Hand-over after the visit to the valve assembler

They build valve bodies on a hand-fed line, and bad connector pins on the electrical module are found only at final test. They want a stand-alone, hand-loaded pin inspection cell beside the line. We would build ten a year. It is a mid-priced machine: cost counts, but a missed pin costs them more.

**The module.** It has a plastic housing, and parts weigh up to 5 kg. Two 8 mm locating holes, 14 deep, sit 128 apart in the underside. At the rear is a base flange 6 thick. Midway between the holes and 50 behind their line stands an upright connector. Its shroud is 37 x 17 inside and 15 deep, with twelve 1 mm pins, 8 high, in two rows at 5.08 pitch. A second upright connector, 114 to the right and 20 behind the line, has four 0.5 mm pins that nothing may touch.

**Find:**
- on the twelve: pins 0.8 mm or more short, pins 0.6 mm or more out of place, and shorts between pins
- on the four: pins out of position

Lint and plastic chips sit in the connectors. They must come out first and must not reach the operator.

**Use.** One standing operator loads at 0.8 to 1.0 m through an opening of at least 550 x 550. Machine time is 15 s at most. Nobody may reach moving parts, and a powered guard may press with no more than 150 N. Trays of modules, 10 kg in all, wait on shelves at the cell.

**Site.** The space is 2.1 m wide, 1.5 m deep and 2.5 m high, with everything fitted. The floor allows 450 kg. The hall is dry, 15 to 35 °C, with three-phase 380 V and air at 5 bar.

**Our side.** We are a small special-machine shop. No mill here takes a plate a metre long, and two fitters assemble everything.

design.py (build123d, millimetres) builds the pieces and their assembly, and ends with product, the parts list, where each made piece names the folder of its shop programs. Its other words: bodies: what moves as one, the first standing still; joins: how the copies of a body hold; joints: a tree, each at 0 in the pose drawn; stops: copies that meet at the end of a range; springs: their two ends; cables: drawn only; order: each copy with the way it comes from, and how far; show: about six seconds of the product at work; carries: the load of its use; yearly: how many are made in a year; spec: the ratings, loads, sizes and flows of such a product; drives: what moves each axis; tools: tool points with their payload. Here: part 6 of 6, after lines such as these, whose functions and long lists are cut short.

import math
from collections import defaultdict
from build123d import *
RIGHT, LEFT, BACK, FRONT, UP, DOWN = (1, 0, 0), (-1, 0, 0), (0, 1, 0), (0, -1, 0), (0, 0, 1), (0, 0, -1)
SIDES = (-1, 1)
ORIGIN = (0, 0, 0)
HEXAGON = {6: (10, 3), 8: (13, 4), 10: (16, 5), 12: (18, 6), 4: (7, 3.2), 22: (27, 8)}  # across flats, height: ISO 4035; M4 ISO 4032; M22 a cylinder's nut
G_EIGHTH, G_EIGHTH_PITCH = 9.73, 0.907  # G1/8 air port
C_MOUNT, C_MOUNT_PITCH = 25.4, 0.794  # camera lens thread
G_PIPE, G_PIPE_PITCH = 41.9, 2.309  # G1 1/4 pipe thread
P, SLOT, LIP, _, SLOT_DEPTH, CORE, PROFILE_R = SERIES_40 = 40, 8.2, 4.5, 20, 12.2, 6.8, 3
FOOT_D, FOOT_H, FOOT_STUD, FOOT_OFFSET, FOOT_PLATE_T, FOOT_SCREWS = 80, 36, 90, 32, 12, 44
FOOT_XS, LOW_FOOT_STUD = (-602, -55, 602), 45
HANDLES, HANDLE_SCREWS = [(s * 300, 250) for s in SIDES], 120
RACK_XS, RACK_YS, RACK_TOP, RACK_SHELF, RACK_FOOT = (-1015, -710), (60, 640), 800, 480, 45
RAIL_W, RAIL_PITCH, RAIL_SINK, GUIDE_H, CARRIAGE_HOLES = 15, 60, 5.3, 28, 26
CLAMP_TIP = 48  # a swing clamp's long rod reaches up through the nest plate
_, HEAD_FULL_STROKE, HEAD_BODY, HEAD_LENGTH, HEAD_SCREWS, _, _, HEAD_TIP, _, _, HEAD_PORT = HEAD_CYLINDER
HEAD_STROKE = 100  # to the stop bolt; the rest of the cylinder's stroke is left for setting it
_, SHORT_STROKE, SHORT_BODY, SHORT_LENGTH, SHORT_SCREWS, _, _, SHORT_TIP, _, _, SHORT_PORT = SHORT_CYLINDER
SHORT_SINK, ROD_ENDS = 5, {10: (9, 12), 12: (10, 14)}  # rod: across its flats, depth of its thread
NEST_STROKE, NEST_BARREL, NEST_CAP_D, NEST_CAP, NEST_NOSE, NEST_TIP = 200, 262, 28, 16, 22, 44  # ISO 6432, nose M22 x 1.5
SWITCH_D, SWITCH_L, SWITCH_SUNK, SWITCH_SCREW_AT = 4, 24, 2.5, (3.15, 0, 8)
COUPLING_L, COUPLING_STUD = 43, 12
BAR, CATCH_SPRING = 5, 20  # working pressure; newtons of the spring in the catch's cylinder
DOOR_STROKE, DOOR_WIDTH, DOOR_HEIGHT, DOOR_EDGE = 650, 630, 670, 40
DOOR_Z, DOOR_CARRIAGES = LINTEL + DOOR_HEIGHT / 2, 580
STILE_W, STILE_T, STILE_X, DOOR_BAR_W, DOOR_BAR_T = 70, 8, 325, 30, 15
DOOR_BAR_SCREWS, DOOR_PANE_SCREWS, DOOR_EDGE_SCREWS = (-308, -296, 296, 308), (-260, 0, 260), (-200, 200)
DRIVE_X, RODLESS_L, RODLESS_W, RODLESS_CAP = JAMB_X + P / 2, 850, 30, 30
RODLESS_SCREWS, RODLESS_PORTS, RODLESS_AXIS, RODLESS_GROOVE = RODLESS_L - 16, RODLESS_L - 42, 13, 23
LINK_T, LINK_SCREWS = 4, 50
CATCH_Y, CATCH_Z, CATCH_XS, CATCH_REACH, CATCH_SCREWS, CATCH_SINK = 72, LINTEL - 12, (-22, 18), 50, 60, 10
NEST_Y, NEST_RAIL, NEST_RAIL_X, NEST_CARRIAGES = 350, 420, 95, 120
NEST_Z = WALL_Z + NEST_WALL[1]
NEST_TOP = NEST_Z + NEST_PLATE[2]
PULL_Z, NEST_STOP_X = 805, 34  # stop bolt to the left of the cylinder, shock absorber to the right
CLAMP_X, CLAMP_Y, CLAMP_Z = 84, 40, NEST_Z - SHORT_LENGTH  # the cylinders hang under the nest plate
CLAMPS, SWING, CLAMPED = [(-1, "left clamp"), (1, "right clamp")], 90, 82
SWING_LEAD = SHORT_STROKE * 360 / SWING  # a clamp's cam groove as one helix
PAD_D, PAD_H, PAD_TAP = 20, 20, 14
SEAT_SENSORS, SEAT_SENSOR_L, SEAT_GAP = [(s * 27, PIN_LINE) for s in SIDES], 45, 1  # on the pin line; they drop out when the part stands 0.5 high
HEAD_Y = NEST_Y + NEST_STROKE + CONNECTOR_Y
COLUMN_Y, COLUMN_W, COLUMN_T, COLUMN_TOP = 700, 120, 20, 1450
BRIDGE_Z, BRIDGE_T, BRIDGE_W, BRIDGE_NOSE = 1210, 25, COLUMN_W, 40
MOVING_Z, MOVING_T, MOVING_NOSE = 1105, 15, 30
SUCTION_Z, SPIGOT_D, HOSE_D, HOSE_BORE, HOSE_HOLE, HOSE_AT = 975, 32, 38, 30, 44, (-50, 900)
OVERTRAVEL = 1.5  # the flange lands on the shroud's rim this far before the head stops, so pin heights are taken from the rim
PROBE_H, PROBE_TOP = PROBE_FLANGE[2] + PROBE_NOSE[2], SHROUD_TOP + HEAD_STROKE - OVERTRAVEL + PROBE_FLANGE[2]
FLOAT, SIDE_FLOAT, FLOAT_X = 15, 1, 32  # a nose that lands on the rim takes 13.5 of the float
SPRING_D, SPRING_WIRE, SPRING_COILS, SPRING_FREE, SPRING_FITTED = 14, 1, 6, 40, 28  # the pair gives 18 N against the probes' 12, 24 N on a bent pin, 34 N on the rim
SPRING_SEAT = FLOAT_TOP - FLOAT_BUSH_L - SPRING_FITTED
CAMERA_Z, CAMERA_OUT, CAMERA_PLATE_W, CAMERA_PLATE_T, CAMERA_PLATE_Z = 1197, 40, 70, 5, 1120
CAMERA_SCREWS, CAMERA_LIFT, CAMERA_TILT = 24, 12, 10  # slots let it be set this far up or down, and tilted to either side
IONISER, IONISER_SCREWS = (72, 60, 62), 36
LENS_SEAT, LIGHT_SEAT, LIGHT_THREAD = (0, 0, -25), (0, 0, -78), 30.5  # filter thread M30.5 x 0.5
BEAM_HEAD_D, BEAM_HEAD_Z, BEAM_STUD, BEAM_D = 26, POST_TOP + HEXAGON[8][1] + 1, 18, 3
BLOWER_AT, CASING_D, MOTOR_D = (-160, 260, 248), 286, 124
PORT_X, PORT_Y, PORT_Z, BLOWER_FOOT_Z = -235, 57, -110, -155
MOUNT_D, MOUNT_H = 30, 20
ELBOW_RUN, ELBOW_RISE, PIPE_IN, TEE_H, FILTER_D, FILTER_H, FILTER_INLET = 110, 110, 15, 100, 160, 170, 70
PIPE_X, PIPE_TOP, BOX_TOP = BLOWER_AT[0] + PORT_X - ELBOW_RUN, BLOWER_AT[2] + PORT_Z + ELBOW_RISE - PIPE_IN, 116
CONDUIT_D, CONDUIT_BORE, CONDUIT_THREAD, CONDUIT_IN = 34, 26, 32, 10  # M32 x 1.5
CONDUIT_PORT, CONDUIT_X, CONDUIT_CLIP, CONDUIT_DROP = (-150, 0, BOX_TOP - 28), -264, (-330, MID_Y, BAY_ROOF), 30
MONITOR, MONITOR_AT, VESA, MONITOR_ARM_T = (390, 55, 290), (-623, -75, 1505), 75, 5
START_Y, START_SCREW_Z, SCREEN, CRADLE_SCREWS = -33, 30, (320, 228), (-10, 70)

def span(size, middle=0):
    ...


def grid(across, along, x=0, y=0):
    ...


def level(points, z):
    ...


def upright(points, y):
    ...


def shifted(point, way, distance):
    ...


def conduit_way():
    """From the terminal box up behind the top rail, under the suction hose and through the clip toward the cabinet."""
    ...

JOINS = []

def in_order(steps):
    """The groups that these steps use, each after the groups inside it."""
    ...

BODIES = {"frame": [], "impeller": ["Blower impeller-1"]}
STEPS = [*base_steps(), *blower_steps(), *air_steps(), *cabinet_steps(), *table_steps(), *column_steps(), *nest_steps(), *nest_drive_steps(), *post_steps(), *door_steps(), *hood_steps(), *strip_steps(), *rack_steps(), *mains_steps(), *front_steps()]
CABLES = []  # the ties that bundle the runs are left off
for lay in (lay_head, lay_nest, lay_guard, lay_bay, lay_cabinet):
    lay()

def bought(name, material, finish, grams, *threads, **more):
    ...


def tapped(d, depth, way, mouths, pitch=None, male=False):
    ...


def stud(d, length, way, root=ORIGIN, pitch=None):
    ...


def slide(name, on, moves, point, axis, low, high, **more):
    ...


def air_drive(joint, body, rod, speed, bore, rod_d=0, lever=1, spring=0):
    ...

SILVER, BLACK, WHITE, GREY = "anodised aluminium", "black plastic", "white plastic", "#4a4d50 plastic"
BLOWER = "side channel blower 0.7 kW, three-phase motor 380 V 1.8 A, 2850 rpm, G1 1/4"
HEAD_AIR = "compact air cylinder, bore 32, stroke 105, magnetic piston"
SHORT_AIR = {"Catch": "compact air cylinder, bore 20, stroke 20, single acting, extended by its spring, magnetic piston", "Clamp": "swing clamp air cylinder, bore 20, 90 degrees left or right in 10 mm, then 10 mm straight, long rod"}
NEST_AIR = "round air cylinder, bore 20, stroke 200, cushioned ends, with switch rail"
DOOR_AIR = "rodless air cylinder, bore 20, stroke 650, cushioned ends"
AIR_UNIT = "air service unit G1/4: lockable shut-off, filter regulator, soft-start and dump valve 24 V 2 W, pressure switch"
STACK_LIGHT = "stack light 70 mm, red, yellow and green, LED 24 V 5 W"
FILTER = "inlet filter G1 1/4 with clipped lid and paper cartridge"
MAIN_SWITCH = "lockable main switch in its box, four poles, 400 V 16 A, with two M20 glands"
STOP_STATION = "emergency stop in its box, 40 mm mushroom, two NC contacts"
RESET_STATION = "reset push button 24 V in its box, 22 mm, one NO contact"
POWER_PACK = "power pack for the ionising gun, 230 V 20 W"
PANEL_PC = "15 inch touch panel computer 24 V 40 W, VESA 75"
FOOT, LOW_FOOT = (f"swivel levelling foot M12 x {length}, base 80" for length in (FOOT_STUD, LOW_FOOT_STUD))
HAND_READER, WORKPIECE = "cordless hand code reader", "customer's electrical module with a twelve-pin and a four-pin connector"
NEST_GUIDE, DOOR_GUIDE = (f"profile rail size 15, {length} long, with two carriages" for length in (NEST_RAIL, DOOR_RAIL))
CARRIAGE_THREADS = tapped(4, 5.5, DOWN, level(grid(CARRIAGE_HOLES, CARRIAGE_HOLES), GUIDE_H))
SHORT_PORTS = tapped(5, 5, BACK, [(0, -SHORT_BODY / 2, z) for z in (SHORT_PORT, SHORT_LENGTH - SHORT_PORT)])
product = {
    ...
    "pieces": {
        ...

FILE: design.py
        "Float washer": bought("wide washer 4.3 x 16 x 1", "mild steel", "zinc steel", 1.5),
        "Float stop washer": bought("wide washer 4.3 x 12 x 1", "mild steel", "zinc steel", 0.8),
        "Centring ring": bought("soft polyurethane foam ring 7 x 13 x 6", "foam", "black rubber", 0.1),
        "Gauge bush": bought("hardened drill bush DIN 179 A, 1.6 x 4 x 6", "bearing steel", "ground steel", 0.5),
        "Striker": bought("hardened rest button DIN 6321, 16 x 5", "bearing steel", "ground steel", 11),
        "Cylinder nut": bought("cylinder mounting nut M22 x 1.5", "mild steel", "zinc steel", 16, tapped(NEST_NOSE, HEXAGON[NEST_NOSE][1], UP, [ORIGIN], 1.5)),
        **{f"{side} table entry": bought("membrane cable grommet 220 x 26 for a 20 mm plate, IP54", "rubber EPDM", "black rubber", 52) for side in ("Left", "Right")},
        "Hose grommet": bought("sleeve grommet for a 44 mm hole, 20 long", "rubber EPDM", "black rubber", 6),
        "Table duct": bought("slotted wire duct 40 x 40 with lid, 680 long", "PVC", "grey plastic", 200),
        "Cable clip": bought("nylon P-clip for a 6 mm cable, M5", "PA6", BLACK, 1),
        "Tube clip": bought("nylon P-clip for a 4 mm tube, M5", "PA6", BLACK, 1),
        "Chain end": bought("end link of an energy chain 19 x 12 inside, radius 50, with half of its 300 mm of links", "PA6", BLACK, 25),
        "Hatch handle": bought("bow handle, two M6 inserts 120 apart", "PA6", BLACK, 55, tapped(6, 12, UP, [(x, 0, 0) for x in span(HANDLE_SCREWS)])),
        "Post grommet": bought("sleeve grommet for a 10 mm hole, 40 long", "rubber EPDM", "black rubber", 2),
        "Roof grommet": bought("sleeve grommet for a 10 mm hole, 8 long", "rubber EPDM", "black rubber", 0.6),
        "Float bush": bought("flanged linear ball bushing LMF8UU", "bearing steel", "ground steel", 37),
        "Main switch box": bought(MAIN_SWITCH, "PC V0", GREY, 330),
        "Main switch handle": bought(MAIN_SWITCH, "PC V0", BLACK, 25),
        "Angle bracket": bought("corner bracket 40 x 40 for slot 8", "aluminium A380", "aluminium", 55),
        "Rail cap": bought("profile end cap 40 x 40", "PA6", BLACK, 6),
        "Post cap": bought("profile end cap 40 x 80", "PA6", BLACK, 12),
        "Foot base": bought(FOOT, "PA6", GREY, 90),
        "Foot stud": bought(FOOT, "mild steel", "zinc steel", 115, stud(12, FOOT_STUD, UP, (0, 0, FOOT_H))),
        "Low foot base": bought(LOW_FOOT, "PA6", GREY, 90),
        "Low foot stud": bought(LOW_FOOT, "mild steel", "zinc steel", 76, stud(12, LOW_FOOT_STUD, UP, (0, 0, FOOT_H))),
        "Rack corner": bought("three-way cube connector 30", "aluminium A380", "black paint", 50),
        "Rack foot": bought("adjusting foot M6, base 40", "mild steel", "zinc steel", 70, stud(6, RACK_FOOT - 2, UP, (0, 0, 20))),
        "Rack cap": bought("profile foot cap 30 x 30 for an M6 stem", "zinc", "zinc steel", 22),
        "Rack spacer": bought("distance sleeve 20 x 6.6 x 15", "aluminium", "aluminium", 11),
        "Nest guide rail": bought(NEST_GUIDE, "bearing steel", "ground steel", 610),
        "Nest carriage": bought(NEST_GUIDE, "bearing steel", "ground steel", 180, CARRIAGE_THREADS),
        "Door guide rail": bought(DOOR_GUIDE, "bearing steel", "ground steel", 1910),
        "Door carriage": bought(DOOR_GUIDE, "bearing steel", "ground steel", 180, CARRIAGE_THREADS),
        "Ball bushing": bought("linear ball bushing LM16UU", "bearing steel", "ground steel", 69),
        "Head cylinder": bought(HEAD_AIR, "aluminium", "aluminium", 459, tapped(6, 12, DOWN, level(grid(HEAD_SCREWS, HEAD_SCREWS), HEAD_LENGTH)), tapped(G_EIGHTH, 7, BACK, [(0, -HEAD_BODY / 2, z) for z in (HEAD_PORT, HEAD_LENGTH - HEAD_PORT)], G_EIGHTH_PITCH)),
        "Head cylinder rod": bought(HEAD_AIR, "stainless steel", "chrome", 140, tapped(8, ROD_ENDS[12][1], DOWN, [(0, 0, HEAD_LENGTH + HEAD_TIP)])),
        **{f"{name} cylinder": bought(SHORT_AIR[name], "aluminium", "aluminium", 150, SHORT_PORTS) for name in SHORT_AIR},
        **{f"{name} rod": bought(SHORT_AIR[name], "stainless steel", "chrome", grams, tapped(6, ROD_ENDS[10][1], DOWN, [(0, 0, SHORT_LENGTH + tip)])) for name, tip, grams in (("Catch", SHORT_TIP, 36), ("Clamp", CLAMP_TIP, 62))},
        "Nest cylinder": bought(NEST_AIR, "stainless steel", "stainless steel", 230, stud(NEST_NOSE, COLUMN_T, UP, pitch=1.5), tapped(G_EIGHTH, 7, FRONT, [(0, NEST_CAP_D / 2, z) for z in span(NEST_BARREL - NEST_CAP, -NEST_BARREL / 2)], G_EIGHTH_PITCH)),
        "Nest cylinder rod": bought(NEST_AIR, "stainless steel", "chrome", 125, stud(8, 20, DOWN, (0, 0, NEST_TIP))),
        "Door cylinder": bought(DOOR_AIR, "aluminium", "aluminium", 1150, tapped(5, 5, LEFT, [(RODLESS_W / 2, RODLESS_AXIS, z) for z in span(RODLESS_PORTS)])),
        "Door cylinder slider": bought(DOOR_AIR, "aluminium", "aluminium", 150, tapped(5, 7, FRONT, [(0, GUIDE_H + STILE_T, z) for z in span(LINK_SCREWS)])),
        "Cylinder switch": bought("magnetic position sensor 24 V, for a 4 mm round groove", "PA6", BLACK, 1, tapped(2, 4.8, LEFT, [SWITCH_SCREW_AT])),
        "Flow control M5": bought("one-way flow control elbow M5, 4 mm tube", "brass", "nickel", 8, stud(5, 4, DOWN)),
        "Flow control G": bought("one-way flow control elbow G1/8, 6 mm tube", "brass", "nickel", 20, stud(G_EIGHTH, 6, DOWN, pitch=G_EIGHTH_PITCH)),
        "Pilot check valve": bought("pilot check valve with flow control G1/8, 6 mm tube", "brass", "nickel", 26, stud(G_EIGHTH, 6, DOWN, pitch=G_EIGHTH_PITCH)),
        "Door check valve": bought("pilot check valve with flow control M5, 4 mm tube", "brass", "nickel", 12, stud(5, 4, DOWN)),
        "Door regulator": bought("pressure regulator elbow M5 with return flow, throttle and sealable cap, 4 mm tube, set to 2 bar and sealed", "brass", "nickel", 15, stud(5, 4, DOWN)),
        "Push-in fitting": bought("push-in pneumatic fitting M5 for a 4 mm tube", "brass", "nickel", 4, stud(5, 4, DOWN)),
        "Port silencer": bought("sintered silencer M5", "brass", "brass", 3, stud(5, 4, DOWN)),
        "Floating coupling": bought("floating rod coupling M8", "mild steel", "zinc steel", 70, stud(8, COUPLING_STUD, DOWN), tapped(8, COUPLING_STUD + 2, DOWN, [(0, 0, COUPLING_L)])),
        "Shock absorber": bought("shock absorber M12 x 1, stroke 10, with lock nut", "mild steel", "blackened steel", 60, stud(12, 18, DOWN, pitch=1)),
        "Nest absorber": bought("shock absorber M12 x 1, short body, stroke 10, 5 J, with lock nut", "mild steel", "blackened steel", 45, stud(12, 18, DOWN, pitch=1)),
        "Blow nozzle": bought("blow-off nozzle M8 with a bendable 4 mm tube", "brass", "nickel", 20, stud(8, 12, DOWN)),
        "Test probe": bought("switching test probe in a 2.5 mm sleeve, closes at 3.5 of 5 mm travel, 1 N, 1 A", "phosphor bronze", "gold", 0.6),
        "Probe socket": bought("JST PH socket, fourteen ways, side entry, with plug", "PA6", WHITE, 1),
        "Clamp tip": bought("polyurethane clamp tip with M5 stud", "TPU", BLACK, 3, stud(5, 10, UP)),
        "Door edge": bought("hollow door edge profile with M4 inserts, 630 long", "rubber EPDM", "black rubber", 330, tapped(4, 12, DOWN, [(x, 0, 0) for x in DOOR_EDGE_SCREWS])),
        "Door lock": bought("RFID-coded guard lock 24 V 5 W, 1000 N, bolt sprung home once its eye is in front and drawn by a coil, two channels on only when shut and bolted", "PBT-GF30", "yellow plastic", 250),
        "Door actuator": bought("coded eye for the door's guard lock", "aluminium", "aluminium", 85),
        "Seat sensor": bought("precision plunger switch M8 x 1, 24 V, closes at 0.5 of 2 mm travel, 1 N, with lock nut", "stainless steel", "stainless steel", 14, stud(8, SEAT_SENSOR_L, DOWN, (0, 0, PAD_H - SEAT_GAP), 1)),
        "Part sensor": bought("photoelectric part sensor 24 V", "ABS", "#6db4e0 plastic", 45, tapped(4, 8, UP, [(x, 0, 0) for x in span(20)])),
        "Beam sensor": bought("through-beam sensor head 24 V on an M8 stem", "aluminium", "aluminium", 45, stud(8, BEAM_STUD, DOWN)),
        "Sensor box": bought("passive distribution box 24 V, six M8 sockets, with its trunk lead", "PA6", GREY, 120),
        "Workpiece module": bought(WORKPIECE, "PA6-GF30", "#14161f plastic", 1100, prop=True),
        "Head regulator": bought("pressure regulator G1/8 with gauge and return flow", "aluminium", "#8c8f90 paint", 260),
        "Camera body": bought("smart camera 24 V 6 W, C mount, with light output", "aluminium", "#d8cc30 paint", 200, tapped(C_MOUNT, 8, UP, [shifted(LENS_SEAT, FRONT, CAMERA_OUT)], C_MOUNT_PITCH), tapped(4, 8, FRONT, [(0, 0, z) for z in span(CAMERA_SCREWS)])),
        "Camera lens": bought("C mount objective, 25 mm", "aluminium", "black paint", 110, stud(C_MOUNT, 5, UP, LENS_SEAT, C_MOUNT_PITCH), tapped(LIGHT_THREAD, 6, UP, [LIGHT_SEAT], 0.5)),
        "Ring light": bought("LED ring light 24 V 2 W, screws on the objective", "aluminium", "white paint", 70, stud(LIGHT_THREAD, 4, UP, LIGHT_SEAT, 0.5)),
        "Ioniser": bought("ioniser fan 24 V 6 W", "ABS", WHITE, 200, tapped(4, 11, UP, [(x, 0, 0) for x in span(IONISER_SCREWS)])),
        "Stand foot": bought("stand foot for 16 mm rod", "aluminium", "black paint", 240, tapped(5, 12, BACK, [(0, -20, 45)])),
        "Fixed code reader": bought("fixed code reader 24 V 3 W with rod mount", "aluminium", "black paint", 180, tapped(5, 12, BACK, [(0, -20, 0)])),
        "Blower housing": bought(BLOWER, "aluminium", "aluminium", 9000, tapped(G_PIPE, PIPE_IN + 3, RIGHT, [(PORT_X, s * PORT_Y, PORT_Z) for s in SIDES], G_PIPE_PITCH), tapped(CONDUIT_THREAD, CONDUIT_IN + 2, RIGHT, [CONDUIT_PORT], 1.5)),
        "Blower cover": bought(BLOWER, "aluminium", "aluminium", 1300),
        "Blower impeller": bought(BLOWER, "aluminium", "aluminium", 3400),
        "Blower bearing": bought(BLOWER, "bearing steel", "ground steel", 45),
        "Blower mount": bought("anti-vibration mount 30 x 20, M8 stud and M8 hole", "rubber NR", "black rubber", 40, stud(8, 10, DOWN), tapped(8, 9, DOWN, [(0, 0, MOUNT_H)])),
        "Pipe elbow": bought("pipe elbow G1 1/4 with two nipples", "mild steel", "zinc steel", 800, stud(G_PIPE, PIPE_IN, RIGHT, pitch=G_PIPE_PITCH), stud(G_PIPE, PIPE_IN, DOWN, (-ELBOW_RUN, 0, ELBOW_RISE), G_PIPE_PITCH)),
        "Outlet silencer": bought("tubular blower silencer G1 1/4", "stainless steel", "chrome", 600, tapped(G_PIPE, PIPE_IN + 3, UP, [ORIGIN], G_PIPE_PITCH)),
        "Relief valve": bought("vacuum relief valve on a tee G1 1/4", "cast iron", "zinc steel", 1000, tapped(G_PIPE, PIPE_IN + 3, UP, [ORIGIN], G_PIPE_PITCH), stud(G_PIPE, PIPE_IN, UP, (0, 0, TEE_H), G_PIPE_PITCH)),
        "Filter canister": bought(FILTER, "mild steel", "black paint", 1600, tapped(G_PIPE, PIPE_IN + 3, UP, [ORIGIN], G_PIPE_PITCH)),
        "Filter cartridge": bought(FILTER, "card", WHITE, 200),
        "Suction hose": bought("suction hose with push-on cuffs for 32 mm spigots", "rubber", "black rubber", 600),
        "Motor conduit": bought("corrugated conduit hose, 34 across, with a swivel elbow M32", "TPE", BLACK, 180, stud(CONDUIT_THREAD, CONDUIT_IN, RIGHT, conduit_way()[0], 1.5)),
        "Conduit clip": bought("pipe clip for a 34 mm conduit, M5", "PA6", BLACK, 12),
        "Air unit": bought(AIR_UNIT, "aluminium", "#dcdee0 paint", 1500),
        "Air unit knob": bought(AIR_UNIT, "PA6", "#1866b4 plastic", 40),
        "Air unit coil": bought(AIR_UNIT, "PA6", BLACK, 70),
        "Air unit end": bought(AIR_UNIT, "aluminium", "black paint", 60),
        "Air unit elbow": bought(AIR_UNIT, "PA6", BLACK, 20),
        "Valve terminal": bought("valve terminal with six solenoid valves 24 V 1 W, 5/3 open centre for door and head, 3/2 for catch, double 3/2 for the two nozzles", "aluminium", "#c8cacc paint", 1400),
        "Air coupler": bought("air connection block G1/4, 8 mm tube", "aluminium", "aluminium", 90),
        "Blow gun": bought("ionising blow gun", "ABS", WHITE, 220),
        "Coiled hose": bought("coiled polyurethane air hose 8 x 5", "TPU", "#e0281c plastic", 210),
        "Power pack": bought(POWER_PACK, "mild steel", "#dcdcd4 paint", 1300),
        "Power pack plug": bought(POWER_PACK, "PVC", BLACK, 25),
        **{f"{side} cabinet entry": bought("membrane cable grommet plate 220 x 26, IP54", "rubber EPDM", "black rubber", 38) for side in ("Left", "Right")},
        "Cover seal": bought("self-adhesive EPDM foam seal 14 x 3, 2900 long", "foam", "black rubber", 16),
        "Mains clamp": bought("twin cable clamp for two 13 mm cables, M5", "PA6", BLACK, 6),
        "Mains gland": bought("nylon gland M20 for a 14 mm cable", "PA6", GREY, 12, stud(20, 10, UP, pitch=1.5)),
        "Gland nut": bought("gland lock nut M20 x 1.5", "PA6", GREY, 2, tapped(20, 5, UP, [ORIGIN], 1.5)),
        "Mains plug": bought("industrial plug IEC 60309, 16 A, five poles", "PA6", "red plastic", 190),
        "Mounting rail": bought("top-hat rail EN 60715 35 x 7.5, 1040 long", "mild steel", "zinc steel", 360),
        "Wire duct": bought("slotted wire duct 40 x 60 with lid, 900 long", "PVC", "grey plastic", 330),
        "Circuit breaker": bought("circuit breaker, four poles, 400 V 10 A", "PA6 V0", WHITE, 480),
        "Contactor": bought("contactor 9 A, coil 24 V, with overload relay 1.6 to 2.5 A", "PA6 V0", GREY, 450),
        "Power supply": bought("rail power supply 230 V to 24 V 120 W", "aluminium", "aluminium", 600),
        "Safety relay": bought("safety relay 24 V, two channels, with reset and feedback input, three safety contacts", "PA6 V0", "yellow plastic", 280),
        "Two hand relay": bought("two-hand safety relay 24 V, type IIIC, two safety contacts", "PA6 V0", "yellow plastic", 280),
        "Test module": bought("continuity test module 24 V 3 W, 16 points that each drive or read, Ethernet", "ABS V0", GREY, 200),
        "Controller": bought("programmable controller 24 V 12 W, 32 inputs, 16 outputs, Ethernet switch", "ABS V0", GREY, 800),
        "Terminal row": bought("row of rail terminals 2.5 mm2 with earth and fuse terminals, 220 long", "PA6 V0", "grey plastic", 600),
        "Monitor housing": bought(PANEL_PC, "aluminium", "#2c2f31 paint", 4000, tapped(4, 11, FRONT, upright(grid(VESA, VESA), 0))),
        "Monitor screen": bought(PANEL_PC, "glass", "#27303f plastic", 360),
        "Card reader": bought("operator card reader 24 V 1 W", "ABS", WHITE, 70),
        "Emergency stop box": bought(STOP_STATION, "PC", "#e8c020 plastic", 120),
        "Emergency stop button": bought(STOP_STATION, "PC", "#d03018 plastic", 40),
        "Reset box": bought(RESET_STATION, "PC", GREY, 70),
        "Reset button": bought(RESET_STATION, "PC", "#1866b4 plastic", 15),
        "Start button": bought("optical touch start button 24 V with guard, M30", "PC", BLACK, 110, stud(30, 26, DOWN, pitch=1.5)),
        "Panel nut": bought("mounting nut M30 x 1.5", "PA6", BLACK, 3, tapped(30, 5, UP, [ORIGIN], 1.5)),
        "Stack light base": bought(STACK_LIGHT, "PA6", "#2c3036 plastic", 230),
        "Stack light ring": bought(STACK_LIGHT, "PA6", "#2c3036 plastic", 35),
        **{f"{name} lens": bought(STACK_LIGHT, "PC", f"{colour} plastic", 35) for name, colour in (("Green", "#12805a"), ("Yellow", "#dcc020"), ("Red", "#c42438"))},
        "Reader cradle": bought("charging cradle for the hand code reader, 24 V 5 W", "ABS", GREY, 320, tapped(4, 12, UP, [(x, 0, 0) for x in CRADLE_SCREWS])),
        "Hand reader grip": bought(HAND_READER, "ABS", "#d8cc30 plastic", 110),
        "Hand reader head": bought(HAND_READER, "ABS", "#2c2f31 plastic", 220),
    },
    "bodies": BODIES,

    "joins": JOINS,
    "joints": [
        slide("door", "frame", "door", (DRIVE_X, P + RODLESS_AXIS, DOOR_Z), UP, -DOOR_STROKE, 0, after={"catch": -SHORT_STROKE}),
        slide("catch", "frame", "catch", (-DRIVE_X, CATCH_Y, CATCH_Z), RIGHT, -SHORT_STROKE, 0),
        slide("nest", "frame", "nest", (0, NEST_Y, PULL_Z), BACK, 0, NEST_STROKE),
        *[{"name": name, "type": "screw", "on": "nest", "moves": name, "at": (s * CLAMP_X, NEST_Y + CLAMP_Y, NEST_Z), "axis": UP, "pitch": -s * SWING_LEAD, "range": sorted([0, s * SWING])} for s, name in CLAMPS],
        slide("head", "frame", "head", (0, HEAD_Y, BRIDGE_Z), UP, -HEAD_STROKE, 0),
        slide("probe float", "head", "probe", (0, HEAD_Y, PROBE_TOP), UP, 0, FLOAT),
        {"name": "blower", "type": "hinge", "on": "frame", "moves": "impeller", "at": BLOWER_AT, "axis": RIGHT},
    ],
    "stops": [
        {"joint": "door", "at": -DOOR_STROKE, "between": ["Door edge-1", "Sill bar-1"]},
        {"joint": "door", "at": 0, "between": ["Door cylinder slider-1", "Door cylinder-1"]},
        {"joint": "nest", "at": 0, "between": ["Nest cylinder rod-1", "Nest cylinder-1"]},
        {"joint": "nest", "at": NEST_STROKE, "between": ["Striker-1", "Nest stop bolt-1"]},
        {"joint": "head", "at": 0, "between": ["Head cylinder rod-1", "Head cylinder-1"]},
        {"joint": "head", "at": -HEAD_STROKE, "between": ["Moving plate-1", "Head stop bolt-1"]},
        {"joint": "probe float", "at": 0, "between": ["Float stop washer-1", "Float bush-1"]},
        {"joint": "probe float", "at": FLOAT, "between": ["Float bush-1", "Float sleeve-1"]},
        *[{"joint": "catch", "at": end, "between": ["Catch rod-1", "Catch cylinder-1"]} for end in (-SHORT_STROKE, 0)],
        *[{"joint": name, "at": end, "between": [f"Clamp rod-{k + 1}", f"Clamp cylinder-{k + 1}"]} for k, (s, name) in enumerate(CLAMPS) for end in (0, s * SWING)],
    ],
    "springs": [{"copy": f"Float spring-{k + 1}", "from": ["probe", (s * FLOAT_X, HEAD_Y, SPRING_SEAT)], "to": ["head", (s * FLOAT_X, HEAD_Y, SPRING_SEAT + SPRING_FITTED)]} for k, s in enumerate(SIDES)],
    "drives": [
        air_drive("door", "Door cylinder-1", "Door cylinder slider-1", 300, 20),  # upward; 2 bar drive it down with 63 N on top of the leaf's 69 N
        air_drive("catch", "Catch cylinder-1", "Catch rod-1", 50, 20, 10, spring=CATCH_SPRING),  # air draws the bolt back; its spring sends it home
        air_drive("nest", "Nest cylinder-1", "Nest cylinder rod-1", 200, 20, 8),
        *[air_drive(name, f"Clamp cylinder-{k + 1}", f"Clamp rod-{k + 1}", 225, 20, 10, lever=SWING_LEAD / 1000 / math.tau) for k, (_, name) in enumerate(CLAMPS)],  # a pull of 118 N on the part, given as the torque of the helix
        air_drive("head", "Head cylinder-1", "Head cylinder rod-1", 100, 32),  # downward, with its regulator wide open; that is set to 2 bar, 161 N; it lifts with 346 N
        {"joint": "blower", "by": ["Blower housing-1", "Blower impeller-1"], "rated": 2.3, "peak": 5, "speed": 2850 * 6},
    ],
    "tools": [
        {"on": "Nest plate-1", "at": (0, NEST_Y, NEST_TOP), "payload_kg": 5},
        {"on": "Moving plate-1", "at": (0, HEAD_Y, MOVING_Z), "payload_kg": 2},
    ],
    # Supply rails
    # 380 V three-phase, 3 A: plug, mains cable, main switch, breaker; then contactor and overload relay, left terminals, blower motor (1.8 A).
    # 230 V, 0.7 A, one phase and neutral behind the breaker: the 24 V supply and the gun's power pack, each through a fuse terminal.
    # Earth: the mains cable's core to its stud on the cabinet; from a second stud to the left terminals, and on to cover, frame, table and motor.
    # 24 V, 5 A: controller 0.5 A, monitor 1.7 A, camera 0.3 A, ioniser 0.3 A, light 0.2 A, readers 0.4 A, valves 0.3 A, sensors and probes 0.4 A, relays and contactor 0.4 A, guard lock 0.2 A.
    # Three safety relays, two channels each. Stop relay: the stop button drops the contactor, the dump valve and all valve coils, and only the reset button
    # brings them back; the blower then waits for the controller, whose output lies in series. Two-hand relay: both start buttons, held until the door is shut,
    # free the coils that close the clamps, draw the catch and drive the door down. Door relay: the guard lock, with the door shut and bolted, frees those of nest, head and nozzles, and keeps those of clamps and door.
    # The controller draws the lock's bolt only with the nest out, the head up and the clamps' switches off for 0.5 s. One output works both nozzles.
    # Controller inputs, each by its own lead to a terminal row: cylinder switches, beam sensors, pressure switch; clamp switches, part sensor and seat sensors
    # share the lead of the nest's sensor box. Outputs: the valve terminal's multipole cable, contactor, stack light, ioniser, guard lock.
    # The nest starts only with both seat sensors on and the beam clear; the green light asks for a part only with the catch home.
    # Test module, by the 14-core probe lead: with the feed on, each pin of full height closes its own channel; then it drives one pin at a time and reads the others for shorts.
    # The gauge and the probes judge the twelve pins; the camera looks plumb into the side connector from 200 mm (field 55 x 41) and measures its four fine pins.
    # Air, 5 bar: rear coupler, air unit, then the valve terminal and the front coupler with the gun. Without air the check valves hold door and head, and a hand can lift a shut door only once the lock's bolt is drawn.
    "cables": CABLES,
    "order": [entry for step in STEPS for entry in (*in_order([step]), step)],
    "show": [
        {"move": {"left clamp": -CLAMPED, "right clamp": CLAMPED, "catch": -SHORT_STROKE}, "seconds": 0.4},
        {"move": {"door": -DOOR_STROKE, "blower": 1440}, "seconds": 2.2},
        {"move": {"nest": NEST_STROKE, "blower": 2160}, "seconds": 1},
        {"move": {"head": OVERTRAVEL - HEAD_STROKE, "blower": 2880}, "seconds": 1},
        {"move": {"head": -HEAD_STROKE, "probe float": OVERTRAVEL}, "seconds": 0.1},
        {"light": True, "seconds": 0.3},
        {"move": {"head": OVERTRAVEL - HEAD_STROKE, "probe float": 0}, "seconds": 0.1},
        {"move": {"head": 0, "blower": 3600}, "seconds": 1},
        {"move": {"nest": 0, "blower": 4320}, "seconds": 1},
        {"move": {"left clamp": 0, "right clamp": 0}, "seconds": 0.4},
        {"move": {"door": 0, "blower": 5760}, "seconds": 2.2},
        {"move": {"catch": 0}, "seconds": 0.4},
    ],
    "carries": [{"on": ["Rest pad-1", "Rest pad-2", "Rest pad-3"], "newtons": 290}, {"on": ["Rack tray-1", "Rack tray-2"], "newtons": 100}],
    "spec": {
        "grams": 320000,
        "volts": 380,
        "watts": 1100,
        "mates": [["Monitor arm-1", "VESA 75"]],
        "flows": [{"of": "air", "bar": 0.15, "in": (0, COLUMN_Y - 60, SUCTION_Z), "out": (PIPE_X, BLOWER_AT[1] - PORT_Y, PIPE_TOP + 230), "bore": 15}],  # suction, 0.15 bar below the room at most
    },
}
